Subject: Welding robots for our technical colleges, framework tender

Dear design office,

We are the national vocational training agency. Our colleges and repair workshops need a floor-standing six-axis robot arm for MIG welding. We will buy 400 a year by open tender. Colleges must be able to order wearing parts by catalogue description, from more than one supplier.

The arm must carry 6 kg on its tool flange. Our tables are 750 mm high, and the wire tip must reach a seam 1,400 mm from the arm's first axis with the torch pointing down. We want 140 degrees of swing to either side, and a weld all the way round a pipe without stopping. The three large axes should make 150 degrees a second and the wrist axes 170. A taught point should repeat within 0.2 mm.

Trainees will drive the torch into the work. It must give way, unharmed, and find its place again. Cables must not hang round the wrist, where they catch on clamps. The booths are indoors, with spatter and grinding dust.

It has to fit what we own:
- anchor pads 600 mm square, and a 300 kg hoist for the complete machine;
- machine frames that take the arm alone, with four M16 on 240 x 200 mm and two 10 mm dowels 244 mm apart, 72.5 mm ahead of the first axis;
- torches that bolt to six M5 on a 54 mm circle or six M5 on an 82.5 mm circle, turned 15 degrees to the first;
- 300 mm wire spools to EN ISO 544, with 1.2 mm wire;
- welding leads with 400 A plugs to EN 60974-12, carrying up to 350 A;
- three-phase 220 V, 6 kVA, at the control cabinet.

The cabinet and the welding source are bought separately. Without them an arm should cost no more than 15,000 euros to build, with tooling paid off over the first year's arms. We understand that you are a machine builder with castings and machining at hand, and that you cannot grind gear teeth.

Regards,
Procurement, Training Equipment

The designer's answer:

**Reaching the far seam**

I start from the table. The torch I have in mind puts the wire tip 564 mm below the wrist centre and 87 mm off its axis. Over a 750 mm table the wrist centre is therefore 1,314 mm above the floor. I set the shoulder 100 mm ahead of the first axis and 480 mm above the mounting face. The lower arm is 580 mm long, and the forearm, 670 forward and 170 up from the elbow, adds 691 mm.

With the arm bolted to the floor, the wrist must rise 834 mm above the shoulder. The tip then gets to 100 + √(1,271² − 834²) + 87 = 1,146 mm, which is too short. On a 500 mm pedestal the rise is 334 mm and the tip gets to 1,413 mm. So the arm has a pedestal, made as a separate piece, because the agency's frames take the arm alone. Its column is 220 mm square tube with an 8 mm wall. Under the stretched arm's 600 N m or so it bends by about 0.00003 rad, or 0.04 mm at full reach.

**What the shoulder has to hold**

The worst static case is the arm and wrist stretched out level, with 6 kg centred 150 mm beyond the flange besides the torch. With estimated masses, J2 holds (25 × 0.29 + 23 × 0.58 + 12 × 0.95 + 8 × 1.45 + 6 × 1.60) × 9.81, about 520 N m. This decides several things.

The wire spool goes on the shoulder axis, where its weight has no lever on J2. A full 15 kg spool on the elbow would add 15 × 0.58 × 9.81 = 85 N m. The feeder does go on the elbow, close behind the torch cable.

The castings beyond the shoulder are aluminium A356; in iron the same shapes would weigh 2.7 times as much. The base and turret are cast iron, since they add nothing to J2.

I consider a spring balancer and leave it out for its cost and its extra joints. J2's 9.5 N m motor gives 9.5 × 105 × 0.8 = 798 N m through a size 40 cycloidal reducer. That reducer is rated at 416 N m and bears 2.5 times as much in starts and stops. Holding 520 N m is thus over its rating, which it stands for short spells but not as a steady load. Without the 6 kg, and with the torch hanging down, J2 holds about 415 N m.

**Six drives**

At 80% efficiency, and with the load's centre 150 mm beyond the flange:

- J1: about 65 kg m² stretched out. The rated 511 N m reaches 177 degrees a second in about 0.4 seconds. The motor gives 576.
- J3: needs about 180 N m with the wrist stretched out, close to its rated 188, and its motor gives 202. The masses are estimates, so this must be worked out from the drawn parts; over 188 it needs a larger reducer.
- J4 and J5: need about 33 N m. They are rated at 105 and 44, and their motors give 108 and 54.
- J6: needs 6 N m for a load 100 mm off its axis, is rated at 68, and its motor gives 71.

All six joint motors are servos in standard frames with a brake and an absolute encoder. The reducers are catalogue units, cycloidal on J1 to J4 and strain wave on J5 and J6. That serves the wish for spares by description, and their preloaded bearings serve repeatability.

J2 and J3 have their motors in line with solid reducers. J1, J4 and J6 need an open centre for cables, so their motors stand beside the axis and drive through spur gears.

To hold a small backlash, hardened gears would need their flanks ground after the quench, which this shop cannot do. I cut the joints' gears from tempered 42CrMo4 and hob them last, on their ground seats. The load allows it: J1's wheel carries 511 / 32.54 = 15.7 N m, or 190 N at its 83 mm pitch radius, on an 18 mm face. Its flanks bear 330 MPa, and 530 at peak, of the 760 that they endure. The pair's 0.1 mm of backlash comes to 0.1 / 83 / 32.54 × 1,371 = 0.05 mm at the wrist.

For J5, a motor in line would stand 118 mm out from the side of the wrist and strike fixtures. I put it across the forearm, 325 mm back, with a 9 mm toothed belt under a cover. The motor's plate has slots for the belt's tension.

**Cables through the joints**

A hose strapped outside the wrist would be cheaper, but it hangs exactly where the agency forbids it, and it would wind up when the torch goes round a pipe. So the 18 mm torch cable passes a 32 mm tube in J4, rises over the forearm and drops through a 24 mm tube in J6. J1's tube is 44 mm inside and takes the hose, the loom and the leads of J1 and J2. J6's own leads pass J5 in a standing PA12 tube, which keeps them off the fast shaft. The welding hose does loop outside between turret, spool cover and elbow, but not at the wrist.

The hose and the torch cable carry 350 A in 70 mm² of copper, 5 A/mm². That current must stay out of the bearings. The feeder stands on an acetal pad, the spool runs on an acetal hub, and phenolic laminate separates the torch from the flange.

**A torch that gives way**

A rigid mount would bend the neck at a hard knock. Instead a spring of about 370 N presses three hardened pins into vees formed by pairs of balls. I estimate that 22 to 44 N at the tip unseats it. With the tip 564 mm from the wrist centre, that is 12 to 25 N m on J4 or J5. With the 33 they may hold already it makes up to 58, within J4's rated 105 and J5's peak of 2.2 × 44 = 97. A fourth pin in a slot keeps the others over their vees, so the holder seats itself again.

**Making 400 a year**

Steel dies for seven large castings would have to be paid for by 400 arms. I use sand castings, with cores for the gear and cable rooms, and mill only the seats. Brackets and most plates are laser-cut, some then bent. The two spool shells and the J6 motor cover are moulded in ABS. Rings, flanges and the metal guard tubes are turned; J5's PA12 tube is printed from powder.

**Building and servicing it**

The J1 reducer, guard tube and base go into the turret from below, and this waist is lowered onto the pedestal. Connector box, motors, lower arm, the ready-built elbow, forearm, wrist and torch follow, then feeder and spool. Seven M4 screws open the belt room. The feed rolls come off by a hand knob, and the encoder cells lie behind the connector plate. I give that plate no window for them, as one of 50 x 90 mm would lay the 220 V motor supply open to fingers and spatter. With the cabinet and the welding source off, six M5 screws free the plate, and the cells are changed one at a time, so that the encoders keep their counts.

**Check against the brief**

- Payload 6 kg: carried, but J2 holds 520 N m against a reducer rating of 416 when stretched level. Missed as a continuous rating there.
- Reach 1,400 mm at the table: met, 1,413 mm with the torch's shank upright and the arm straight, and about 1,560 mm with the wire itself upright.
- Swing 140 degrees: met, 160 each way, with a hard stop 6 degrees beyond.
- Weld round a pipe: met for a pipe that stands upright, as J6 turns 320 degrees each way. Cable life is to be tested. For a level pipe it isn't shown; the torch's way under it has to be worked out.
- Speeds: geared for 170 to 177 degrees a second on the large axes and at least 194 at the wrist. Only J3's motor then stays within the speed of its rated power. J1's and J2's run at about 3,000 rpm against 2,000, and J6's at 6,000 against 3,000. The speeds asked for still take 2,500, 2,630 and 5,230, so check the makers' torque curves first. To be tested.
- Repeatability 0.2 mm: to be tested.
- Torch gives way and reseats: to be tested at low speed, missed at full speed. The holder tips 7 degrees, 39 mm at the tip, but J1 needs 2.62² × 65 / (2 × 1,278) × 1,413 = 247 mm to stop from 150 degrees a second. It has no switch; the controller must sense the knock, and cap trainees' speed to suit the 39 mm.
- No cables hanging round the wrist: met below and beside it. The torch cable lies open where it arcs over the forearm into the wrist from above. It needs a guard there, not yet drawn.
- Spatter and dust: the gear rooms are sealed, and the connector plate keeps spatter out of its box. Fine dust still gets in there by a 1 mm gap round the stop block, a 4 mm one under the base and a 3 mm hole at each upper back corner. Missed for the box and for the feeder, whose rolls and gears lie open.
- Anchor pad: met, the foot is 480 mm square.
- Hoist 300 kg: met on mass, about 247 kg by estimate. Missed for a steady lift: the lifting threads are in the base, below the centre of mass, so a sling must also steady the arm.
- Frame bolts, torch circles, spools and welding plug: met, with M16 on 240 x 200 mm, 10 mm dowels 244 apart and 72.5 ahead, six M5 each on 54 and 82.5 mm, 15 degrees apart, a 50 mm hub for the 50.5 mm bore, and a 400 A inlet.
- 350 A: the inlet is rated at 400 A; heating is to be tested.
- 6 kVA: the motors total 5.2 kW of shaft power but J1 and J2 alone can take (1,278 + 1,040) × 2.62 / 0.8 = 7.6 kW in a hard start. Missed unless the controller limits that; the limit has to be worked out, then tested.
- Catalogue spares: met for contact tips, nozzles, bearings, seals and belt. Missed for the feed rolls, torch neck and spool brake disc, which we make ourselves. Motors and reducers have catalogue sizes, but a change of supplier is to be tested.
- 15,000 euros: not costed. Sand castings, hobbed gears and the missing balancer serve it. Quotes must settle it before release.

Two more weak spots are mine. J2 to J6 have no hard stops, only controller limits and brakes. And the outer edges of several castings and plates need dressing by hand before coating.

**To do next**

None of this is in the model below yet. All seven points hold up its release.

1. Move the lifting points up to the turret, above the centre of mass with the arm folded, which has to be worked out.
2. Give J2 and J3 hard stops just outside their ranges, sized for the loaded arm at full speed, and work out which stops J4 to J6 need to spare their cables.
3. Seal the connector box round the stop block, at its upper back corners and where the leads and the hose pass into the base, as grinding dust conducts and the 220 V motor supply lies in the box.
4. Enclose the feeder, which is live in welding and can nip fingers, in an insulating hood.
5. Fit J2 with a larger 105:1 reducer, rated for 520 N m plus the share of the hood and the cable guard; turret and arm need wider seats.
6. Change the feed rolls, torch neck and spool brake disc to catalogue types from several makers, and work the reach out again for the new neck.
7. Guard the torch cable where it arcs over the forearm, with room for it to swing with J5.

design.py (build123d, millimetres) builds the pieces and their assembly, and ends with product, the parts list, where each made piece names the folder of its shop programs. Its other words: bodies: what moves as one, the first standing still; joins: how the copies of a body hold; joints: a tree, each at 0 in the pose drawn; stops: copies that meet at the end of a range; couples: gears, screws, belts and cables; springs: their two ends; cables: drawn only; order: each copy with the way it comes from, and how far; show: about six seconds of the product at work; stands: false if it is held, hung or bolted down; mounted: what a wall, door or bench holds; yearly: how many are made in a year; spec: the ratings, loads, sizes and flows of such a product; drives: what moves each axis; tools: tool points with their payload; tolerances: datums, sizes and fits that matter, by piece. Part 1 of 7:

FILE: design.py
"""ZK1400-06 six-axis arc welding robot on its pedestal. The arm points along +Y, its motors stand out to -X."""

import math
from bisect import bisect
from collections import namedtuple
from functools import cache
from itertools import accumulate

from build123d import *
from build123d import topo_explore_connected_faces


def polar(r, angle, centre=(0, 0)):
    return (centre[0] + r * math.cos(math.radians(angle)), centre[1] + r * math.sin(math.radians(angle)))


def ring(d, count, first=0, centre=(0, 0)):
    """Even places on a bolt circle."""
    return [polar(d / 2, first + 360 * k / count, centre) for k in range(count)]


def grid(us, vs):
    return [(u, v) for v in vs for u in us]


def oblong(u0, u1, v0, v1, r):
    """An outline is a list of circles (u, v, radius) with a belt drawn anticlockwise round them; a negative radius is a hollow."""
    return [(u1 - r, v0 + r, r), (u1 - r, v1 - r, r), (u0 + r, v1 - r, r), (u0 + r, v0 + r, r)]


def cornered(points):
    """The outline of a polygon given anticlockwise as (u, v, corner radius)."""
    circles = []
    for before, (u, v, r), after in zip(points[-1:] + points[:-1], points, points[1:] + points[:1]):
        a, b = (Vector(p[0] - u, p[1] - v).normalized() for p in (before, after))
        centre = Vector(u, v) + (a + b) * (r / abs(a.cross(b).Z))
        circles.append((centre.X, centre.Y, math.copysign(r, b.cross(a).Z)))
    return circles


def flipped(outline):
    return [(-u, v, r) for u, v, r in reversed(outline)]


def swung(places, angle):
    """Places, or an outline, turned about the origin."""
    return [(*polar(math.hypot(u, v), math.degrees(math.atan2(v, u)) + angle), *r) for u, v, *r in places]


# ---------------------------------------------------------------- axes
PEDESTAL_H = 500
J2_AHEAD, J2_UP, ARM_LENGTH, J4_UP, FOREARM_LENGTH = 100, 480, 580, 170, 670
J2_AT, J4_AT = (J2_AHEAD, J2_UP), (0, J4_UP)
FLOOR = Pos(0, 0, 0)
BASE = Pos(0, 0, PEDESTAL_H)
SHOULDER = BASE * Pos(0, J2_AHEAD, J2_UP)
ELBOW = SHOULDER * Pos(0, 0, ARM_LENGTH)
WRIST = ELBOW * Pos(0, FOREARM_LENGTH, J4_UP)

# ---------------------------------------------------------------- shop and standard sizes
DRAFT, POCKET_DRAFT, STOCK, BLEND, LEAD_IN = 1.5, 2, 3, 4, 0.5
PITCH = {3: 0.5, 4: 0.7, 5: 0.8, 6: 1, 8: 1.25, 10: 1.5, 12: 1.75, 16: 2}
CLEAR = {3: 3.4, 4: 4.5, 5: 5.5, 6: 6.6, 8: 9, 10: 11, 12: 13.5, 16: 18}
SLIP, PRESS, SNUG = 0.05, 0.025, 0.02  # play of a pilot, grip of a ground pin in a reamed hole, grip of a bearing on its seat, on the diameter
CORD, GLAND_DEPTH, GLAND_W = 2, 1.5, 3  # an O-ring is squeezed by a quarter and fills 70% of its groove
WASHERS = {5: (5.3, 10, 1), 10: (10.5, 20, 2), 12: (13, 24, 2.5)}  # ISO 7089
# An axis is mastered with a pin through two holes (J2, J5) or a key across two slots (J1, J4, J6, and J3 with the forearm upright)
ZERO_KEY, J2_ZERO_PIN, J2_ZERO_R, J5_ZERO_PIN, J5_ZERO_AT = 5, 12, 117, 6, (-33, -42)

# ---------------------------------------------------------------- motors: flange, pilot and shaft to the usual servo frames
Servo = namedtuple("Servo", "frame length cap cap_d flange notch pilot pilot_h pcd screw shaft shaft_l key watts torque kg")
J1_MOTOR = Servo(130, 180, 45, 76, 12, 22, 110, 5, 145, 8, 22, 54, 6, 1500, 7.2, 7.6)
J2_MOTOR = J1_MOTOR._replace(length=200, watts=2000, torque=9.5, kg=9.0)
J3_MOTOR = Servo(80, 176, 40, 76, 8, 15, 70, 3, 90, 6, 16, 35, 5, 750, 2.4, 3.6)
J4_MOTOR = Servo(60, 141, 30, 0, 7, 11, 50, 3, 70, 5, 14, 28, 5, 600, 1.9, 2.0)
J5_MOTOR = J4_MOTOR._replace(length=118, watts=200, torque=0.64, kg=1.3)
J6_MOTOR = Servo(40, 112, 24, 0, 5, 8, 30, 2.5, 46, 4, 8, 23, 3, 150, 0.48, 0.7)
J1_RUN_OUT, J4_RUN_OUT = 2, 1.3  # the inner screws of these motors stand over grease rooms: their holes are drilled short and flat, and stay blind

# ---------------------------------------------------------------- reducers, along their axis from the face that the case bears on
Cycloidal = namedtuple("Cycloidal", "size flange_d body_d rear flange out pilot case_pcd case_n case_m out_pcd out_n out_m bore input_d crank_pcd crank_d ratio kg dowel")
J1_REDUCER = Cycloidal("50 hollow", 222, 182, 26, 20, 44, 150, 204, 8, 8, 132, 8, 10, 52, 66, 116, 18, 32.54, 15, 10)
J2_REDUCER = Cycloidal("40", 190, 160, 24, 18, 37, 132, 175, 16, 8, 96, 6, 12, 0, 34, 92, 18, 105, 9.5, 10)
J3_REDUCER = Cycloidal("20", 145, 124, 28, 15, 35, 96, 135, 16, 6, 70, 6, 10, 0, 26, 66, 14, 105, 4.7, 8)
J4_REDUCER = Cycloidal("10 hollow", 147, 116, 27, 15, 38, 92, 134, 8, 6, 76, 6, 8, 37, 52, 78, 10, 27, 4.6, 6)
DIAMOND_PINNED, DIAMOND, DIAMOND_PLAY = (J1_REDUCER, J2_REDUCER), (4.2, 7.4), 0.02  # their output dowels are diamond pins with lands 3 wide
StrainWave = namedtuple("StrainWave", "size flange_d flange out_d out case_pcd case_n case_m out_pcd out_n out_m shaft bore tail ratio kg dowel")
J5_REDUCER = StrainWave(20, 90, 14, 70, 22, 84, 12, 3, 62, 8, 4, 30, 21, 28, 80, 1.4, 4)
J6_REDUCER = StrainWave(25, 110, 14, 92, 25, 102, 12, 4, 77, 12, 6, 38, 29, 34, 80, 2.1, 4)
# A strain wave unit's output is backed only by its bearing. So its m6 dowel is pressed into the link on the bench, by a punch that stops on the link's face;
# the link's hole is reamed under size, and the unit's is ordered to E7, a slip fit
LINK_PINNED, LINK_DOWEL_L, LINK_DOWEL_PROUD, LINK_DOWEL_GRIP, LINK_DOWEL_PLAY = (J5_REDUCER, J6_REDUCER), 10, 3.5, 0.01, 0.02
DRAW_BOLTS, DRAW_SEAT = {J2_MOTOR: (8, 25, 22), J3_MOTOR: (5, 70, 13)}, 6  # thread, length, and depth of the thread in the motor's shaft
TUBE_PILOT, TUBE_PILOT_L, BEARING_FLOAT = 4, 9, 1  # a guard tube's pilot is so much wider than the tube; a wave spring fills the room behind a centre gear's bearing
# Each axis is greased at one end of its room with the plug at the other end out. J1 and J4 take it through a hole in the carrier, sealed to the link by an O-ring,
# so that it passes the discs, the cranks and the spur gears; J6's passes its spur gears, and the strain wave units keep their own
CARRIER_PORTS, PORT_SEAL = {J1_REDUCER: (6, polar(66, -90)), J4_REDUCER: (4, polar(38, 229))}, 8
J1_PORT, J4_PORT = ((u, -v) for d, (u, v) in CARRIER_PORTS.values())

# ---------------------------------------------------------------- gears and belt
Pair = namedtuple("Pair", "module pinion wheel width bearing")
J1_GEARS, J4_GEARS, J6_GEARS = Pair(2, 27, 83, 18, 223), Pair(1.5, 27, 71, 13, 235), Pair(1, 26, 60, 10, 0)  # bearing: the way from the axis to the motor
J1_MOTOR_AT, J4_MOTOR_AT, J6_MOTOR_AT = (polar(g.module * (g.pinion + g.wheel) / 2, g.bearing, at) for g, at in ((J1_GEARS, (0, 0)), (J4_GEARS, J4_AT), (J6_GEARS, (0, 0))))
# The servo gears are cut from quenched and tempered bar of 30 HRC and hobbed last, on their ground seats, so that no quench moves the flanks.
# These bear 330 MPa at rated torque and 530 at peak, of the 760 that they endure. Case hardened flanks would need a gear grinder
BACKLASH = 0.05  # off the tooth of each gear: a pair has 0.1, which at J1 is 0.05 at full reach
FEED_BACKLASH = 0.075  # the feeder's open gears stay as quenched, with 0.15 a pair
BELT_PITCH, BELT_WIDTH, BELT_CENTRES, BELT_TEETH = 5, 9, 325, (26, 34)  # HTD 800-5M
BELT_WAY = 191
J5_MOTOR_AT = polar(BELT_CENTRES, BELT_WAY)

# ---------------------------------------------------------------- pedestal
PEDESTAL_FOOT, FOOT_T, ANCHORS = 480, 15, grid((-200, 200), (-200, 200))
COLUMN, COLUMN_WALL, COLUMN_R = 220, 8, 16
PEDESTAL_TOP, TOP_T, TOP_STOCK, TOP_VENTS = (310, 290), 20, 5, ring(150, 4, 45)

# ---------------------------------------------------------------- base and connector box
BASE_W, BASE_L, BASE_FOOT, BASE_R, BASE_H, BASE_WALL = 300, 270, 24, 122, 165, 18
BASE_BOLTS, BASE_DOWELS, BASE_JACKS = grid((-120, 120), (-100, 100)), grid((-122, 122), (72.5,)), grid((-135, 135), (25,))
BASE_SEAT, BASE_FLOOR, BASE_CEILING, BASE_OPENING, BASE_RECESS = 22, 150, 133, 108, 215
BASE_DRAINS = [at for k, at in enumerate(ring(170, 8)) if k != 2]  # none over the grease way
J1_INLET, J1_INLET_FACE = (0, 141), 120
BASE_PAD, BASE_PAD_HOLES, POINTER_SCREW = oblong(-38, 38, 121, 159, 5), grid((-25, 25), (139,)), [(0, 152)]
NECK_W, NECK_FACE, NECK_SILL = 190, -137, 42
NECK_WINDOW = oblong(-62, 62, NECK_SILL, 122, 15)
BOX_BACK, BOX_LOW, BOX_HIGH, BOX_T, BOX_RIM_T = -220, 16, 180, 2, 5
BOX_SCREWS, BOX_PLATE_SCREWS = grid((-78, 78), (45, 135)), grid((-141, 141), (26, 98, 170))
SOCKETS, SOCKET_HOLES = [(-38, 95), (48, 95)], grid((-16, 16), (-41.5, 41.5))  # size 10 B industrial connectors
# Power and encoders never share a plug: here their coding pins stand on opposite diagonals
SOCKET_CODES, CODE_PIN, SOCKET_GLANDS = {"power": [(-12, 27), (12, -27)], "encoder": [(12, 27), (-12, -27)]}, (4, 12), {"power": 28, "encoder": 33}
ROUND_SOCKET_AT, GAS_UNION_AT = (110, 152), (-108, 48)
# The welding socket's brass core lies in a moulded body, 5 mm thick in the plate, which a peg keeps from turning
WELD_INLET_AT, INLET_D, INLET_PEG, INLET_PEG_D = (106, 54), 30, (0, 20), 4
INLET_CORE_D, INLET_BACK, INLET_FACE, WELD_PIN_D, WELD_PLUG_END, BAYONET_LUG = 20, -28, 14, 13, 84, (4, 8)
STOP_POST, STOP_T, STOP_SHIM, FRAME_EARTH, EARTH_WELL = (0, -136), 15, 2, (0, -180), 6  # the turret's lug meets the post 6 degrees past either end of J1's range
STOP_SCREWS, STOP_DOWELS = grid((-39, 39), (-126,)), grid((-21, 21), (-123,))  # the dowels take the blow, the screws its moment
STOP_HALF = 51
STOP_OUTLINE = cornered([(26, -200, 8), (26, -165, 8), (STOP_HALF, -142, 4), (STOP_HALF, -114, 4), (-STOP_HALF, -114, 4), (-STOP_HALF, -142, 4), (-26, -165, 8), (-26, -200, 8)])
HARNESS_AT, HARNESS_D, HARNESS_HOLE, BASE_EARTH = (0, 99), 32, 40, (76, 90)
BASE_CLAMP_AT, SILL_THREAD = (-22, -116), 12  # a clamp on the window's sill keeps J1's twist of the welding hose off its lug; its threads are cut from below

# ---------------------------------------------------------------- turret
DRUM_R, DRUM_LOW, DRUM_HIGH, J1_SEAT, J1_MOTOR_FACE = 120, 182, 306, 194, 312
J1_GEAR_LOW, J1_BEARING_SEAT, J1_BOSS_FACE = 259, 281, 280  # the boss is faced 3 clear of the centre gear
J1_GEAR_SCREWS, J1_TUBE_SCREWS, J1_INPUT_FLANGE = ring(78, 6), ring(64, 4, 45), 92
J1_BEARING, J1_SEAL, J1_TUBE = (60, 78, 10), (50, 65, 8), (44, 50)  # 6812
J1_SEAL_LOW = J1_BEARING_SEAT + J1_BEARING[2] + BEARING_FLOAT
CHEEK_R, CHEEK_FACE, CHEEK_BACK, SKIRT_BACK, J2_MOTOR_FACE, J2_SEAT = 102, -8, 82, 58, -4, 50
CHEEK = [(*J2_AT, CHEEK_R), (-119, 326, 18), (-125, 257, 12), (123, 262, 12), (176, 356, -41)]
TUNNEL = oblong(-42, 62, 285, 354, 14)
GREASE_PAD, GREASE_PORTS = -160, grid((-100, -50), (274,))
ZERO_LUG, TURRET_STOP = (40, 66, 614), (0, 131)
HOSE_BRACKET_SCREWS, CABLE_BRACKET_SCREWS, CHEEK_SCREW = grid((-100, -70), (322,)), grid((76,), (326, 350)), [(28, 370)]
J2_OUTLET, LOOM_CLAMP_AT = (18, J2_UP), (70, 334)

# ---------------------------------------------------------------- lower arm, from J2
ARM_HALF, ARM_PARTING, ARM_FLOOR, ARM_BACK = 62, 150, 161, 172
J2_FACE, J3_FACE, J2_HUB, J3_HUB, J2_WEB, J3_WEB = 84, 94, 100, 78, 106, 114
ARM_BOW = [(J2_FACE + 2, 125), (92, 165), (104, 235), (111, 320), (110, 400), (103, 470), (J3_FACE + 3, 505)]  # x, z of the open face
ARM_POCKETS = [[(-51, 131, 6), (0, 143, 90), (51, 131, 6), (51, 158, 6), (-51, 158, 6)],
               [(-51, 168, 6), (51, 168, 6), (51, 181, 6), (0, 230, 9), (-51, 181, 6)],
               [(-12, 242, 8), (12, 242, 8), (51, 280, 8), (51, 312, 8), (0, 363, 9), (-51, 312, 8), (-51, 280, 8)],
               [(0, 388, 7), (51, 438, 6), (51, 449, 6), (-51, 449, 6), (-51, 438, 6)],
               [(-51, 459, 6), (51, 459, 6), (51, 488, 6), (0, 474, 70), (-51, 488, 6)]]
ARM_SIDE_POCKETS = [[(51, 194, 6), (51, 267, 6), (14, 231, 7)], [(51, 326, 7), (51, 424, 7), (5, 379, 6), (5, 371, 6)]]
ARM_EYE, ARM_EYE_FACE, ARM_BOSSES, ARM_BOSS_FACE = 300, 140, grid((-46, 46), (268, 332)), 118
CHANNEL_R, CHANNEL_COVER_SCREWS = 21, grid((-26, 26), (150, 250, 370, 460))
ARM_CLAMP_AT = (-40, 322)
LOOM_D, ARM_TIES, ARM_EARTH, ARM_EARTH_FACE, HUB_SEAL = 19, (165, 445), (28, 0), 112, 24
SPOOL_FACE, SPOOL_SCREWS = 182, ring(176, 4, 45)

# ---------------------------------------------------------------- elbow, from J3
ELBOW_R, ELBOW_FACE, ELBOW_BACK, GUSSET_BACK, DECK, J3_MOTOR_FACE, J3_SEAT = 81, -35, 92, 56, 79, -27, 62
J4_R, J4_DOME_R, J4_MOTOR_FACE, J4_FACE, J4_RING_T, J4_RING_L = 100, 83, 153, 207, 10, 44
J4_SEAT, J4_GEAR_REAR, J4_BEARING_SEAT = J4_FACE + J4_RING_T, 168, 166
J4_BEARING, J4_SEAL, J4_TUBE = (45, 58, 7), (36, 50, 5), (32, 36)  # 6809
J4_GEAR_SCREWS, J4_TUBE_SCREWS, J4_INPUT_FLANGE = ring(62, 4, 45), ring(47, 4, 45), 76
J4_ZERO_FACE, J4_ZERO_SCREWS = -99, grid((J4_FACE + 37,), (J4_UP - 6, J4_UP + 6))
J4_LOBE_R, J4_PLUG_AT = 47, (175, 108)
GUSSET_SCREWS, GUSSET_CABLES, GUSSET_INLET = [(182, 46), (119, -2), (88, 49)], [(140, 38.5), (102, 28)], (130, 34)
GUSSET_DRAINS, J3_OUTLET = [(87, -3), (157, 43), (87, 28)], (1, -20)
GUSSET_TOP, FEED_FOOT_SCREWS = 62, grid((33, 84), (-66, 60))
ELBOW_BRACKET_SCREWS, WRIST_CONNECTORS, CONNECTOR_SHELF = [(64, 172), (57, 140)], grid((72,), (103, 130)), 85
CONNECTOR_SIZES = (16, 12)  # power and encoders differ in size

# ---------------------------------------------------------------- forearm, from the wrist centre
FOREARM_FACE, FOREARM_SEAT = J4_SEAT + J4_REDUCER.out - STOCK - FOREARM_LENGTH, -402
COVER_FACE, COVER_T, COVER_TOP, CHEEK_INSIDE, BELT_FLOOR, J5_SEAT = -106, 5, -122, -65, -86, -82
COVER = [(0, 0, 51), (-215, 313, -300), (-332, -49, 62), (-222, -49, 62)]
COVER_SCREWS = [(-46, 36), (-172, 10), (-299, 7), (-388, -49), (-299, -105), (-170, -93), (-40, -58)]
FOREARM_ROWS = [(-408, -84, 64, -88, 63, (2.6, 3), 0), (-378, -98, 62, -110, 62, (2.8, 6), 0), (-320, -100, 60, -113, 58, (3, 7), 0), (-225, -100, 54, -113, 51, (3.2, 7), 0),
                (-165, -99, 10, -96, 48, (3.5, 7), 0), (-105, -97, -46, -76, 44, (3.5, 6), 0), (-70, -95, -68, -60, 36, (3.5, 5), 0)]
FOREARM_WALL, LEAD_WAY, LEAD_BUSH = 6, 240, (12, 20, 10)  # J6's leads come through the wall between the belt's two runs, by a hole that passes their plugs
J5_TUBE, J5_SHIELD_R, J5_SHIELD_T, GUARD_FOOT, GUARD_FOOT_H, GUARD_FLOOR = (17.4, 19.6), 30, 2, 60, 16, BELT_FLOOR - 2
LEAD_D, CLIP_H, CLIP_SCREW = 5, 6.5, 10.5
J6_LEAD_WAY, J5_GUARD_SCREWS = polar(LEAD_WAY, BELT_WAY), [polar(side * CLIP_SCREW, BELT_WAY + 90, polar(GUARD_FOOT, BELT_WAY)) for side in (-1, 1)]
# The guard's sole stands on a seat that is milled with the reducer's, between two dowels
GUARD_SEAT, GUARD_SOLE, GUARD_SOLE_T, GUARD_DOWELS = BELT_FLOOR, oblong(GUARD_FOOT - 12, GUARD_FOOT + 10, -29, 29, 5), 8, grid((GUARD_FOOT,), (-23, 23))
J5_PLATE_T, J5_PLATE_SCREWS = 5, grid((J5_MOTOR_AT[0] - 42, J5_MOTOR_AT[0] + 42), (J5_MOTOR_AT[1] - 5, J5_MOTOR_AT[1] + 16))  # clear of the belt

# ---------------------------------------------------------------- wrist, flange and torch, from the wrist centre
J5_FACE, WRIST_DISC_R, WRIST_DISC_IN, J6_MOTOR_FACE, WRIST_LOW = J5_SEAT + J5_REDUCER.out, 39, -49, -88, -113
J6_RING_D, J6_RING_H, J6_RING_PCD, J6_SEAT = 134, 22, 122, -135
J6_COVER_H, J6_COVER_T, J6_COVER_EAR, J6_COVER_SCREWS = J6_MOTOR.length + 14, 1.6, 3, grid((J6_MOTOR_AT[0] - 8,), (-31, 41))
J6_RING_DOWELS, J6_ROOM_D, J6_ROOM_H, J6_CASE_SEAL, J6_PLUG_AT, J6_OUTLET_FACE = ring(J6_RING_PCD, 2, 90), 66, 13, 74, (0, -104), 67
J6_ROOM_SEAL = [(*J6_MOTOR_AT, 19), (37, 29, -10), (0, 0, 36.5), (37, -29, -10)]
WRIST_HALF, WRIST_COVER_T, WRIST_COVER_SCREWS = 40, 2, [(-51, -40), (-51, -74), (10, -81.5)]
WRIST_RIBS = (135, 225)
DUCT = cornered([(-42, -77, 14), (30, -77, 3), (30, -52, 3), (-18, -52, 5), (-18, -10, 3), (-42, -10, 3)])  # takes J6's leads round the torch cable, below where it swings
DUCT_FLOOR, DUCT_CLIP = 24.5, (8, -60.5)
FLANGE_D, FLANGE_T, FLANGE_BORE, FLANGE_TOP = 92, 16, 32, J6_SEAT - J6_REDUCER.out
FLANGE_INNER, FLANGE_OUTER = ring(54, 6), ring(82.5, 6, 45)
INSULATOR_TOP, INSULATOR_T, CAP_T, SEAT_T = FLANGE_TOP - FLANGE_T, 24, 28, 36
CAP_TOP = INSULATOR_TOP - INSULATOR_T
CAP_SCREWS, SEAT_SCREWS, SEAT_DOWEL = ring(38, 4, 45), ring(74, 6), polar(39, 210)
# Three hardened pins in the holder lie each in the vee of two bearing balls. A fourth runs in a slot, 0.5 free to each side, and keeps them over their vees, which are 5.8 wide to each side
SEAT_TURNS, VEE_R, VEE_ANGLE, BALL_D, BALL_SEAT = (0, 120, 240), 36.5, 40, 10, 9.95
PIN_D, PIN_FROM, SEAT_PIN_L, GUIDE_PIN_L, GUIDE_PLAY = 8, 12.5, 28, 24, 0.5
PIN_OVER = 0.01  # they are ground to m6, and pressed into holes that are reamed 0.02 under
VEE_DROP, VEE_HALF = polar((BALL_D + PIN_D) / 2, VEE_ANGLE)
SEAT_BALLS = [at for turn in SEAT_TURNS for at in swung(grid((-VEE_HALF, VEE_HALF), (-VEE_R,)), turn)]
FLANGE_DOWELS, CAP_DOWELS, CAP_ROOF, FLANGE_SEAL, INSERT_L = ring(54, 2, 30), ring(54, 2, 90), 11, 40, 12
J6_SEAL, J6_SPIGOT = (28, 35, 4), 2
NECK_D, NECK_WALL, NECK_TOP, NECK_BEND_AT, NECK_R, NECK_ANGLE, NECK_END, NECK_SLEEVE_D = 16, 3, -310, -401, 80, 32, 84, 18
BODY_D, BODY_TOP, BODY_LOW, TORCH_BUSH_D, NECK_SCREW_AT, DOG_D, DOG_DEPTH = 20, -278, -322, 24, -304, 5.5, 3
END_THREAD, END_THREAD_L, END_L, END_CORD, END_GLAND = 12, 10, 30, 1.5, 1.15  # the screwed ends of the torch cable

# ---------------------------------------------------------------- wire feeder, from J3; the wire runs along J4
FEED_Y, FEED_GEARS, FEED_SPAN, ROLL_D = 8, Pair(1.5, 24, 24, 6, 0), 32, 36
WIRE_D, VEE_DEPTH, VEE_ROOT = 1.2, 1.4, 0.5  # in a groove of 60 degrees the wire's middle lies one diameter above the point where the flanks would meet
WIRE_PROUD = 1.5 * WIRE_D - VEE_DEPTH
ROLLS = grid((FEED_Y - FEED_SPAN, FEED_Y + FEED_SPAN), (J4_UP - WIRE_D + VEE_DEPTH - ROLL_D / 2,))
FEED_SHAFT = (FEED_Y, ROLLS[0][1] - math.sqrt((FEED_GEARS.module * FEED_GEARS.pinion) ** 2 - FEED_SPAN**2))
FEED_PLATE_FOOT = [(FEED_Y - 72, 98, 26), (FEED_Y + 72, 98, 26)]
FEED_PLATE = cornered([*FEED_PLATE_FOOT, (FEED_Y + 72, 194, 5), (FEED_Y + 30, 194, 8), (FEED_Y + 18, 218, 6), (FEED_Y - 18, 218, 6), (FEED_Y - 30, 194, 8), (FEED_Y - 72, 194, 5)])
FEED_FACE, FEED_BACK, FEED_PLATE_SCREW, GUARD_SCREWS, GUARD_GAP = 14, 24, (FEED_Y, 182.5), [(FEED_Y - 36, 116), (FEED_Y - 6, 106)], 8
GUIDE_D, GUIDE_BORE, GUIDE_L = 5, 1.5, 40
FEED_MOTOR_AT, FEED_MOTOR_D = (-12, 152), 136
FEED_PILOT, FEED_PILOT_L = 22, 8  # the gearbox centres the plate on its shaft within 0.03, which sets both meshes
# The feeder is live. Its pad is wider than its foot, and the bushes run on into the pad: 8 mm of creepage to the frame, 5 to the screws
FEED_FOOT, FEED_PAD, FOOT_LOW, FOOT_HIGH, BUSH_D, BUSH_L, BUSH_COLLAR = oblong(26, 90, -73, 67, 6), oblong(20, 93, -79, 73, 8), DECK + 4, DECK + 9, 7, 8.5, 3
LUGS, LUG_W, LUG_SCREWS, LUG_PIN = (FEED_Y - 62, FEED_Y + 62), 18, grid((-4.5, 4.5), (161,)), (-3, 184)
LEVER_PIVOTS, LEVER_T, LEVER_SHIM, LEVER_STOP = grid((FEED_Y - 10, FEED_Y + 10), (192,)), 8, 1.5, (FEED_Y, 209)
LEVER_FACE, FORK_PINS, FORK_L = FEED_FACE - LEVER_SHIM, [(LUGS[1] - LEVER_PIVOTS[1][0] + side * 4.7, 6) for side in (-1, 1)], 22
PIVOT_SHOULDER, PIVOT_THREAD, PIVOT_HEAD, LEVER_WASHER = 10, 11, 5.5, 0.5  # ISO 7379; the shoulder seats on a shim, so that the thread ends short of the gearbox behind the plate
PRESSURE_ROLL, ROLL_SPACER = (8, 24, 8), 0.2  # 628

# ---------------------------------------------------------------- spool and its cover, along J2
BRACKET_T, SPOOL_COVER_SCREWS = 6, grid((-86, 86), (-46, 46))
SPOOL_COVER_R, SPOOL_COVER_DEPTH, SPOOL_COVER_T, CHUTE_ANGLE, CHUTE_W, CHUTE_L, CHUTE_DEPTH = 170, 73, 3, 28, 95, 180, 26
LID_GAP = 0.3
LATCH_FROM, LATCH_TO, LATCH_RIBS = 2, 22, 5
SPOOL_MIDDLE = SPOOL_FACE + BRACKET_T + SPOOL_COVER_DEPTH
SPOOL_D, WOUND_D, SPOOL_W, SPOOL_BORE, SPOOL_PIN, SPINDLE_D = 300, 236, 102, 50.5, (44.5, 0), 20  # EN ISO 544 spool S300: bore 50.5 to 53, 100 to 103 wide, pin hole 10
SPOOL_HUB_D, SPOOL_SHOULDER = 50, 98  # the smallest bore goes on, and the narrowest spool is still braked
# The wire is live: the acetal hub and brake disc keep a steel reel off the spindle. A soft spring holds the drag as the spool warms or runs out of true
BRAKE_SPRING, BRAKE_SPRING_FREE, BRAKE_SPRING_RATE, SPOOL_NUT = (13, 18, 4), 7.6, 24, (18, 12)
CHUTE_SCREWS, CHUTE_OUTLET, CHUTE_FLOOR = grid((-147, -117), (CHUTE_L - 44, CHUTE_L - 14)), -145, SPOOL_COVER_T - CHUTE_DEPTH
HOSE_D, CLAMP_H, CLAMP_SCREWS = 19, 25, grid((-16, 16), (0,))
CHUTE_CLAMP_AT = (-142, CHUTE_L + 20)
ARM_CLAMP_SCREWS, LOOM_CLAMP_SCREWS, CHUTE_CLAMP_SCREWS = ([(a, b + u) for u, v in CLAMP_SCREWS] for a, b in (ARM_CLAMP_AT, LOOM_CLAMP_AT, CHUTE_CLAMP_AT))
BASE_CLAMP_SCREWS = [(BASE_CLAMP_AT[0] + u, BASE_CLAMP_AT[1]) for u, v in CLAMP_SCREWS]


# ================================================================ sketches and features
# On a face across X the places (u, v) are (y, z), across Y they are (x, z), across Z (x, y). A "way" such as "-X" is where a face looks.
PLANES = {"X": Plane.YZ, "Y": Plane.XZ, "Z": Plane.XY}


def along(way):
    return Vector(*(float(way[0] + "1") * (axis == way[1]) for axis in "XYZ"))


def point(way, level, at):
    return PLANES[way[-1]].from_local_coords(at) + along("+" + way[-1]) * level


def across(way, level):
    return PLANES[way[-1]].offset(-level if way[-1] == "Y" else level)


def facing(way, level, at=(0, 0), turn=0):
    """The place whose z looks that way."""
    return Plane(point(way, level, at), PLANES[way[1]].x_dir, along(way)).location * Rot(0, 0, turn)


def tangents(outline, grow=0):
    """For each circle of an outline: where the belt meets it, where it leaves, its centre and its radius."""
    circles = [(Vector(u, v), r + grow) for u, v, r in outline]
    normals = []
    for (a, ra), (b, rb) in zip(circles, circles[1:] + circles[:1]):
        run, lean = (b - a).normalized(), (ra - rb) / (b - a).length
        normals.append(run * lean + Vector(run.Y, -run.X) * math.sqrt(1 - lean**2))
    return [(c + normals[k - 1] * r, c + normals[k] * r, c, r) for k, (c, r) in enumerate(circles)]


def sketch(outline, way="Z", level=0, grow=0):
    if len(outline) == 1:
        return across(way, level) * Pos(*outline[0][:2]) * Face(Wire.make_circle(outline[0][2] + grow))
    turns, edges = tangents(outline, grow), []
    for (meet, leave, centre, r), after in zip(turns, turns[1:] + turns[:1]):
        edges += [Edge.make_tangent_arc(meet, Vector(centre.Y - meet.Y, meet.X - centre.X) * r, leave), Edge.make_line(leave, after[0])]
    return across(way, level) * Face(Wire(edges))


def polygon(points, plane=Plane.XY):
    return plane * Face(Wire.make_polygon(points))


def prism(outline, way, start, end, grow=0):
    return Solid.extrude(sketch(outline, way, start, grow), along("+" + way[-1]) * (end - start))


def rod(d, way, start, end, at=(0, 0)):
    return prism([(*at, d / 2)], way, start, end)


def tapered(outline, way, start, end, edge=0, draft=DRAFT, grow=0):
    """Leans in from start to end, where its edge is rounded."""
    lean = abs(end - start) * math.tan(math.radians(draft))
    solid = Solid.make_loft([sketch(outline, way, start, grow).outer_wire(), sketch(outline, way, end, grow - lean).outer_wire()], ruled=True)
    return solid.fillet(edge, solid.faces().sort_by(Axis((0, 0, 0), along("+" + way[-1]) * (end - start)))[-1].edges()) if edge else solid


def drafted(outline, way, low, high, edges=(0, 0), parting=0, draft=DRAFT):
    """Leans in to both sides of the parting."""
    return tapered(outline, way, parting, low, edges[0], draft) + tapered(outline, way, parting, high, edges[1], draft)


def turned(profile, place=Location()):
    """A profile of (radius, z), revolved about the z of a place."""
    return Solid.revolve(polygon(profile, Plane.XZ), 360, Axis.Z).moved(place)


def rounded(profile, place=Location()):
    """The same from (radius, z, corner radius)."""
    face = polygon([p[:2] for p in profile], Plane.XZ)
    for r, z, corner in profile:
        face = face.fillet_2d(corner, [face.vertices().sort_by_distance((r, 0, z))[0]]) if corner else face
    return Solid.revolve(face, 360, Axis.Z).moved(place)


def broken(profile, size=LEAD_IN, beyond=0):
    """An anticlockwise profile with a chamfer on each square outside corner beyond that radius."""
    out = []
    for before, p, after in zip(profile[-1:] + profile[:-1], profile, profile[1:] + profile[:1]):
        a, b = Vector(*before) - Vector(*p), Vector(*after) - Vector(*p)
        square = p[0] > beyond and min(a.length, b.length) > 2.4 * size and b.normalized().cross(a.normalized()).Z > 0.99
        out += [tuple(round(c, 4) for c in tuple(Vector(*p) + side.normalized() * size)[:2]) for side in (a, b)] if square else [p]
    return out


def blended(part, r, *places):
    """Rounds the runs of inside corners that pass nearest these places."""
    def hollow(edge):
        normals = [Face(face).normal_at(edge @ 0.5) for face in topo_explore_connected_faces(edge, part)]
        return edge.length > 1 and normals[0].dot(normals[-1]) < 0.9 and part.is_inside(edge @ 0.5 + (normals[0] - normals[-1]).normalized() * 0.3)

    corners = part.edges().filter_by(hollow)
    run = [corners.sort_by_distance(place)[0] for place in places]
    for edge in run:
        run += [other for other in corners if other not in run and any((edge @ a - other @ b).length < 0.01 for a in (0, 1) for b in (0, 1))]
    return part.fillet(r, run)


def sleeve(inner, outer, low, high):
    return [(inner / 2, low), (outer / 2, low), (outer / 2, high), (inner / 2, high)]


# What the mill takes off a piece, below a face that looks "way" and lies at "level", and the stock above that face up to "over".
Cut = namedtuple("Cut", "kind name way level at size depth over cored lead run_out", defaults=[0])


def faced(name, way, level, outline, over=STOCK + 2):
    return Cut("face", name, way, level, outline, 0, 0, over, 0, 0)


def pocket(name, way, level, outline, depth=0, over=STOCK + 2):
    return Cut("pocket", name, way, level, outline, 0, depth, over, 0, 0)


def bored(name, way, level, d, depth, at=((0, 0),), over=0, cored=0, lead=LEAD_IN):
    """cored: the diameter that is open already."""
    return Cut("bore", name, way, level, list(at), d, depth, over, cored, lead if depth > 2 * lead else 0)


def grooved(name, way, level, bore, at):
    """The groove in a face for an O-ring of that bore."""
    return Cut("groove", name, way, level, [at], bore + CORD, GLAND_DEPTH, 0, 0, 0)


def routed(name, way, level, outline):
    """The same groove along an outline."""
    return Cut("route", name, way, level, outline, 0, GLAND_DEPTH, 0, 0, 0)


def zero_slot(way, level, start, end, depth):
    return pocket("zero slot", way, level, [(*start, ZERO_KEY / 2), (*end, ZERO_KEY / 2)], depth, over=1)


def spotted(name, way, level, d, at, over=STOCK + 2):
    return Cut("spot", name, way, level, list(at), d, 0, over, 0, 0)


def drilled(name, way, level, d, depth, at, over=0):
    return Cut("drill", name, way, level, list(at), d, depth, over, 0, 0)


def reamed(name, way, level, d, depth, at, over=0):
    return Cut("ream", name, way, level, list(at), d, depth, over, 0, 0)


def tapped(name, way, level, m, depth, at, over=0, run_out=0):
    """run_out: how far a flat drill goes past the thread, for a bottoming tap, where the usual drill would go too far."""
    return Cut("tap", name, way, level, list(at), m, depth, over, 0, 0, run_out)


def dowel_at(reducer, centre=(0, 0)):
    """The dowel that clocks a link on a reducer's output stands between two of its screws."""
    return polar(reducer.out_pcd / 2, 165 if reducer is J6_REDUCER else 180, centre)


def dowel_length(reducer):
    return LINK_DOWEL_L if reducer in LINK_PINNED else 2 * reducer.dowel


def dowelled(reducer, way, level, at):
    d, depth = (reducer.dowel - LINK_DOWEL_GRIP, LINK_DOWEL_L - LINK_DOWEL_PROUD) if reducer in LINK_PINNED else (reducer.dowel, reducer.dowel + 1)
    return reamed("output dowel", way, level, d, depth, [at])


def core_hole(cut):
    """Diameter and depth of the drilled hole under a thread or a reamed hole."""
    return (round(cut.size - PITCH[cut.size] + 0.01, 1), cut.depth + (cut.run_out or 2 * PITCH[cut.size] + 0.5)) if cut.kind == "tap" else (round(cut.size - 0.2, 1), cut.depth + 1)


def machine(cuts):
    """Takes the cuts off the piece that is being built."""
    for cut in cuts:
        out, r, top = float(cut.way[0] + "1"), cut.size / 2, cut.over + 0.01
        if cut.kind in ("face", "pocket"):
            extrude(sketch(cut.at, cut.way, cut.level - out * cut.depth), cut.depth + cut.over, along(cut.way), mode=Mode.SUBTRACT)
            continue
        if cut.kind == "route":
            outer, inner = (sketch(cut.at, cut.way, cut.level, side * GLAND_W / 2) for side in (1, -1))
            extrude(outer - inner, cut.depth, -along(cut.way), mode=Mode.SUBTRACT)
            continue
        mouth = [(r + cut.lead, 0), (r, -cut.lead)] if cut.lead else []
        profile = [(0, top), (r + cut.lead, top), *mouth, (r, -cut.depth)]
        if cut.kind in ("tap", "ream"):
            d, depth = core_hole(cut)
            profile += [(d / 2, -cut.depth), (d / 2, -depth)]
        profile = sleeve(cut.size - GLAND_W, cut.size + GLAND_W, -cut.depth, top) if cut.kind == "groove" else [*profile, (0, profile[-1][1])]
        add([turned(profile, facing(cut.way, cut.level, at)) for at in cut.at], mode=Mode.SUBTRACT)


def section(x, y0, y1, z0, z1, n, mid):
    """The outline across X at x: y0 to y1 wide at height mid, z0 to z1 high; n above and below: 2 an ellipse, 6 nearly square."""
    y, half, edges = (y0 + y1) / 2, (y1 - y0) / 2, []
    for high, power in zip((z1 - mid, z0 - mid), n):
        lean = math.tan(math.radians(DRAFT)) * abs(high)
        turns = [k * math.pi / 400 for k in range(401)]
        rise = [abs(math.sin(t)) ** (2 / power) if 0 < k < 400 else 0 for k, t in enumerate(turns)]
        fine = [Vector(x, y + (half - lean * r) * math.copysign(abs(math.cos(t)) ** (2 / power), math.cos(t)), mid + high * r) for t, r in zip(turns, rise)]
        run = [0, *accumulate((b - a).length for a, b in zip(fine, fine[1:]))]
        spots = [(bisect(run, s := run[-1] * k / 16) - 1, s) for k in range(1, 16)]
        points = [fine[0], *(fine[i] + (fine[i + 1] - fine[i]) * ((s - run[i]) / (run[i + 1] - run[i])) for i, s in spots), fine[-1]]
        ways = [Vector(0, -lean, way * high).normalized() * (run[-1] / 16) for way in (1, -1)]
        edges.append(Edge.make_spline(points, ways, parameters=list(range(17)), scale=False))
    return Wire(edges)


def even(rows, count=16):
    """Rows at even steps, on curves that pass through the given ones and never overshoot them."""
    flat = [(*r[:5], *r[5], r[6]) for r in rows]
    steps = [b[0] - a[0] for a, b in zip(flat, flat[1:])]
    rates = [[(v - u) / h for u, v in zip(a, b)] for a, b, h in zip(flat, flat[1:], steps)]
    slopes = [rates[0], *([2 * p * q / (p + q) if p * q > 0 else 0 for p, q in zip(a, b)] for a, b in zip(rates, rates[1:])), rates[-1]]
    out = []
    for i in range(count):
        s, k = i * sum(steps) / (count - 1), 0
        while k < len(steps) - 1 and s > steps[k]:
            s, k = s - steps[k], k + 1
        t, h = s / steps[k], steps[k]
        r = [(1 + 2 * t) * (1 - t) ** 2 * a + t * (1 - t) ** 2 * h * p + t * t * (3 - 2 * t) * b + t * t * (t - 1) * h * q for a, b, p, q in zip(flat[k], flat[k + 1], slopes[k], slopes[k + 1])]
        out.append((*r[:5], (r[5], r[6]), r[7]))
    return out


def lofted(rows):
    """A smooth solid along Y through rows (y, x0, x1, z0, z1, n, mid)."""
    return Solid.make_loft([Rot(0, 0, 90) * section(y, -x1, -x0, *rest) for y, x0, x1, *rest in even(rows)])


def roof(low, high, reach=200, draft=DRAFT):
    """The outline of a slab from low to high that thins to both sides of its middle."""
    lean = reach * math.tan(math.radians(draft))
    return [(0, low), (reach, low + lean), (reach, high - lean), (0, high), (-reach, high - lean), (-reach, low + lean)]


# ================================================================ castings: the outside as poured, the cored rooms, and what is machined
@cache
def base_outside():
    """Drawn upward from the underside of its foot."""
    half_w, half_l, relief = BASE_W / 2, BASE_L / 2, 4
    foot = cornered([(half_w, -half_l, 10), (half_w, half_l, 40), (-half_w, half_l, 40), (-half_w, -half_l, 10)])
    feet = [cornered([(100, -half_l, 4), (half_w, -half_l, 10), (half_w, -84, 4), (100, -84, 8)]), cornered([(100, 86, 6), (116, 60, 6), (half_w, 60, 4), (half_w, half_l, 40), (100, half_l, 4)])]
    with BuildPart() as p:
        add(tapered([(0, 0, BASE_R + 2)], "Z", relief, BASE_H + STOCK, 7, 1.2))
        add(tapered(oblong(-NECK_W / 2, NECK_W / 2, NECK_FACE - 6, -20, 12), "Z", relief, BASE_H + STOCK, 7, 1.2))
        add(tapered(foot, "Z", relief, BASE_FOOT, 5))
        add([tapered(outline, "Z", relief, -STOCK, draft=5, grow=-0.5) for pad in feet for outline in (pad, flipped(pad))])
        add([tapered(BASE_PAD, "X", side * 110, side * (half_w + STOCK), 2) for side in (-1, 1)])
        add(tapered([(0, 0, BASE_RECESS / 2 - 4)], "Z", BASE_H + STOCK, BASE_FLOOR + STOCK, 3, 3), mode=Mode.SUBTRACT)
    return blended(p.part, BLEND, (0, BASE_R, BASE_FOOT), *((side * BASE_R, 0, BASE_PAD[0][1]) for side in (-1, 1)))


@cache
def base_room():
    r, low = BASE_R - BASE_WALL, BASE_CEILING - STOCK
    with BuildPart() as p:
        add(rounded([(0, -10, 0), (r, -10, 0), (r - 2, low, 12), (BASE_OPENING / 2 - 4, low, 0), (BASE_OPENING / 2 - 4, BASE_H + 10, 0), (0, BASE_H + 10, 0)]))
        extrude(sketch(NECK_WINDOW, "Y", 0), 150, (0, -1, 0))
    return p.part


BASE_CUTS = [
    drilled("drains", "+Z", BASE_FLOOR + STOCK, 9, BASE_FLOOR - BASE_CEILING + 2 * STOCK + 1, BASE_DRAINS),
    *(faced("feet", "-Z", 0, oblong(x - 27, x + 27, -BASE_L / 2 - 2, BASE_L / 2 + 2, 2)) for x in (25 - BASE_W / 2, BASE_W / 2 - 25)),
    reamed("dowel holes", "-Z", 0, 10, BASE_FOOT + 1, BASE_DOWELS),
    tapped("jacking threads", "-Z", 0, 12, BASE_FOOT + 1, BASE_JACKS, over=0),
    spotted("seats of the carrier screws", "-Z", BASE_CEILING, 20, ring(J1_REDUCER.out_pcd, J1_REDUCER.out_n, 22.5)),
    spotted("way for the tap", "-Z", NECK_SILL - SILL_THREAD, 10, BASE_CLAMP_SCREWS, over=NECK_SILL - SILL_THREAD),
    tapped("hose clamp screws", "-Z", NECK_SILL - SILL_THREAD, 5, SILL_THREAD + 1, BASE_CLAMP_SCREWS),
    faced("top rim", "+Z", BASE_H, oblong(-BASE_R - 2, BASE_R + 2, NECK_FACE - 8, BASE_R + 2, 2), over=7),
    bored("recess for the reducer", "+Z", BASE_H, BASE_RECESS, BASE_H - BASE_FLOOR, cored=BASE_OPENING - 8),
    bored("pilot for the carrier", "+Z", BASE_FLOOR, BASE_OPENING, BASE_FLOOR - BASE_CEILING + 4, cored=BASE_OPENING - 8),
    drilled("carrier screws", "+Z", BASE_FLOOR, CLEAR[10], BASE_FLOOR - BASE_CEILING + 1, ring(J1_REDUCER.out_pcd, J1_REDUCER.out_n, 22.5)),
    dowelled(J1_REDUCER, "+Z", BASE_FLOOR, dowel_at(J1_REDUCER)),
    drilled("grease port under the carrier", "+Z", BASE_FLOOR, 5, BASE_FLOOR - J1_INLET[1], [J1_PORT]),
    grooved("O-ring round the grease port", "+Z", BASE_FLOOR, PORT_SEAL, J1_PORT),
    spotted("grease plug's seat", "+Y", J1_INLET_FACE, 14, [J1_INLET], over=3),
    drilled("grease way", "+Y", J1_INLET_FACE, 6.8, J1_INLET_FACE - J1_PORT[1] + 4, [J1_INLET]),
    tapped("grease inlet", "+Y", J1_INLET_FACE, 8, 11, [J1_INLET]),
    spotted("bolt seats", "+Z", BASE_SEAT, 33, BASE_BOLTS),
    spotted("bolt holes", "+Z", -0.5, CLEAR[16], BASE_BOLTS, over=BASE_SEAT + 0.5),
    tapped("stop block screws", "+Z", BASE_H, 10, 23, STOP_SCREWS),
    reamed("stop block dowels", "+Z", BASE_H, 10, 16, STOP_DOWELS),
    faced("face for the connector box", "-Y", NECK_FACE, oblong(-NECK_W / 2 - 2, NECK_W / 2 + 2, -4, BASE_H + 4, 2), over=8),
    tapped("box and earth screws", "-Y", NECK_FACE, 6, 12, [*BOX_SCREWS, BASE_EARTH]),
    *(cut for way, x in (("-X", -BASE_W / 2), ("+X", BASE_W / 2)) for cut in (faced("side pad", way, x, oblong(-40, 40, 119, 161, 2)), tapped("lifting threads", way, x, 12, 18, BASE_PAD_HOLES))),
    tapped("pointer screw", "-X", -BASE_W / 2, 5, 10, POINTER_SCREW),
]


def make_base():
    with BuildPart() as p:
        add(base_outside())
        add(base_room(), mode=Mode.SUBTRACT)
        machine(BASE_CUTS)
    return p.part

@cache
def turret_outside():
    """Drawn to both sides of the plane through J1 and along the arm."""
    block = cornered([(-148, -139, 26), (4, -143, 3), (4, -4, 3), (-148, -8, 14)])
    lug_in, lug_out, lug_top = ZERO_LUG
    with BuildPart() as drum:
        extrude(sketch([(0, 0, DRUM_R)], "Z", DRUM_LOW - STOCK), 150)
        extrude(polygon(roof(0, DRUM_HIGH), Plane.XZ), 200, both=True, mode=Mode.INTERSECT)
        fillet(drum.edges().filter_by(GeomType.ELLIPSE), 9)
    with BuildPart() as gear_box:
        extrude(sketch(block, "Z", 230), 100)
        extrude(polygon([(-200, 246), (10, 241), (10, J1_MOTOR_FACE + 7), (-200, J1_MOTOR_FACE + 2)], Plane.XZ), 200, both=True, mode=Mode.INTERSECT)
        fillet(gear_box.faces().sort_by(Axis.Z)[0].edges(), 2.5)
    with BuildPart() as cheek:
        add(drafted(CHEEK, "X", CHEEK_FACE, SKIRT_BACK, (6, 8)))
        add(tapered(cornered([(-104, 336, 6), (-56, 336, 6), (-56, 368, 6), (-2, 368, 6), (-14, 440, 6)]), "X", SKIRT_BACK + 1, 10, 3, POCKET_DRAFT), mode=Mode.SUBTRACT)
        add(tapered(oblong(76, 121, 300, 366, 8), "X", SKIRT_BACK + 1, 14, 3, POCKET_DRAFT), mode=Mode.SUBTRACT)
        add(drafted(TUNNEL, "X", -20, 70, draft=-POCKET_DRAFT), mode=Mode.SUBTRACT)
        add(tapered([(*J2_AT, CHEEK_R + 0.3)], "X", 0, CHEEK_BACK + STOCK))
        add([kidney_pocket(J2_AT, 83, middle, 40, 15, CHEEK_FACE, 6) for middle in (0, 90, 180)], mode=Mode.SUBTRACT)
        add(tapered(oblong(J2_AHEAD - 20, J2_AHEAD + 20, J2_UP + 90, lug_top, 3), "X", lug_in, lug_out, 2))
    with BuildPart() as p:
        add([drum.part, gear_box.part, cheek.part])
        add(tapered([(*GREASE_PORTS[0], 26), (*GREASE_PORTS[1], 26)], "X", -140, GREASE_PAD, 4, 14))
        add(drafted(oblong(108, 142, 190, 226, 6), "X", -20, 20, (4, 4)))
    return blended(p.part, BLEND, (SKIRT_BACK, -60, DRUM_HIGH), (-148, -75, 298), (lug_out, J2_AHEAD, J2_UP + CHEEK_R))


def kidney_pocket(centre, r, middle, span, width, face, depth):
    """A shallow curved pocket in a face that looks to -X."""
    arc = Edge.make_three_point_arc(*(polar(r, middle + side * span / 2, centre) for side in (-1, 0, 1)))
    with BuildPart() as p:
        with BuildSketch(across("X", face - 1)):
            SlotArc(arc, width)
        extrude(amount=depth + 1, taper=12)
        fillet(p.faces().sort_by(Axis.X)[-1].edges(), 3)
    return p.part


@cache
def turret_rooms():
    """The gear room of J1 and the reducer room of J2."""
    bore = J1_REDUCER.body_d / 2 - STOCK
    with BuildPart() as gears:
        add(rounded([(0, 170, 0), (bore, 170, 0), (bore, 224, 4), (107, 232, 8), (107, 291, 8), (52, 291, 4), (48, J1_BEARING_SEAT - STOCK, 3), (0, J1_BEARING_SEAT - STOCK, 0)]))
        add(rounded([(0, 251, 0), (34, 251, 5), (34, 330, 0), (0, 330, 0)], Pos(*J1_MOTOR_AT)))
    flange, body = J2_REDUCER.flange_d / 2 - STOCK, J2_REDUCER.body_d / 2 - STOCK
    reducer = rounded([(0, -20, 0), (28, -20, 0), (28, 12, 3), (62, 12, 6), (62, 27, 0), (body, 27, 0), (body, J2_SEAT + STOCK, 0), (flange, J2_SEAT + STOCK, 0), (flange, 95, 0), (0, 95, 0)], facing("+X", 0, J2_AT))
    return gears.part, reducer


def motor_seal(motor):
    return motor.pilot + 4


def motor_cuts(motor, way, level, at, depth, pilot, run_out=0):
    return [bored("motor pilot", way, level, motor.pilot, pilot, [at]), grooved("motor's O-ring", way, level, motor_seal(motor), at), tapped("motor screws", way, level, motor.screw, depth, ring(motor.pcd, 4, 45, at), run_out=run_out)]


def square(at, side, r):
    return oblong(at[0] - side / 2, at[0] + side / 2, at[1] - side / 2, at[1] + side / 2, r)


TURRET_CUTS = [
    faced("underside", "-Z", DRUM_LOW, [(0, 0, DRUM_R + 1)]),
    bored("recess for the J1 flange", "-Z", DRUM_LOW, J1_REDUCER.flange_d + 1, J1_SEAT - DRUM_LOW, cored=J1_REDUCER.body_d - 6),
    bored("pilot for the J1 case", "-Z", J1_SEAT, J1_REDUCER.body_d, 36, cored=J1_REDUCER.body_d - 6, lead=1),
    tapped("J1 case screws", "-Z", J1_SEAT, 8, 17, ring(J1_REDUCER.case_pcd, J1_REDUCER.case_n, 22.5)),
    bored("face of the bearing boss", "-Z", J1_BOSS_FACE, 110, 0, over=STOCK + 2),
    bored("centre gear's bearing", "-Z", J1_BOSS_FACE, J1_BEARING[1], J1_SEAL_LOW - J1_BOSS_FACE),
    bored("guard tube's seal", "-Z", J1_SEAL_LOW, J1_SEAL[1], J1_SEAL[2]),
    bored("cable way", "-Z", J1_SEAL_LOW + J1_SEAL[2], J1_TUBE[1] + 4, 21, lead=0),
    spotted("stop screw's seat", "-Z", 191, 18, [TURRET_STOP]),
    tapped("stop screw", "-Z", 191, 10, 18, [TURRET_STOP]),
    zero_slot("-Z", DRUM_LOW, (-DRUM_R - 6, 0), (1.5 - DRUM_R, 0), 4),
    pocket("J1 motor seat", "+Z", J1_MOTOR_FACE, oblong(-185, -11, -180, 30, 32), over=9),
    *motor_cuts(J1_MOTOR, "+Z", J1_MOTOR_FACE, J1_MOTOR_AT, 15, 6, J1_RUN_OUT),
    pocket("J2 motor seat", "-X", J2_MOTOR_FACE, square(J2_AT, 136, 16), over=6),
    *motor_cuts(J2_MOTOR, "-X", J2_MOTOR_FACE, J2_AT, 15, 6),
    tapped("grease ports", "-X", GREASE_PAD, 10, 13, GREASE_PORTS),
    drilled("grease ways", "-X", GREASE_PAD, 8.5, 60, GREASE_PORTS),
    tapped("cable bracket and cheek screws", "-X", CHEEK_FACE, 5, 10, CABLE_BRACKET_SCREWS + CHEEK_SCREW),
    faced("cheek", "+X", CHEEK_BACK, [(*J2_AT, CHEEK_R + 1)]),
    bored("recess for the J2 flange", "+X", CHEEK_BACK, J2_REDUCER.flange_d + 1, CHEEK_BACK - J2_SEAT, [J2_AT], cored=J2_REDUCER.body_d - 6),
    bored("pilot for the J2 case", "+X", J2_SEAT, J2_REDUCER.body_d, J2_REDUCER.rear + 1, [J2_AT], cored=124, lead=1),
    tapped("J2 case screws", "+X", J2_SEAT, 8, 14, ring(J2_REDUCER.case_pcd, J2_REDUCER.case_n, 0, J2_AT)),
    reamed("zero pin hole", "+X", ZERO_LUG[1], J2_ZERO_PIN, ZERO_LUG[1] - ZERO_LUG[0] + 1, [(J2_AHEAD, J2_UP + J2_ZERO_R)]),
    tapped("hose bracket screws", "+X", SKIRT_BACK, 6, 12, HOSE_BRACKET_SCREWS),
    tapped("loom clamp screws", "+X", SKIRT_BACK, 5, 12, LOOM_CLAMP_SCREWS),
    drilled("J2 grease way", "+Y", J2_AHEAD + CHEEK_R, 8.5, 46, [J2_OUTLET], over=1),
    tapped("J2 grease outlet", "+Y", J2_AHEAD + CHEEK_R, 10, 15, [J2_OUTLET], over=1),
]


def make_turret():
    with BuildPart() as p:
        add(turret_outside())
        add(list(turret_rooms()), mode=Mode.SUBTRACT)
        machine(TURRET_CUTS)
    return p.part
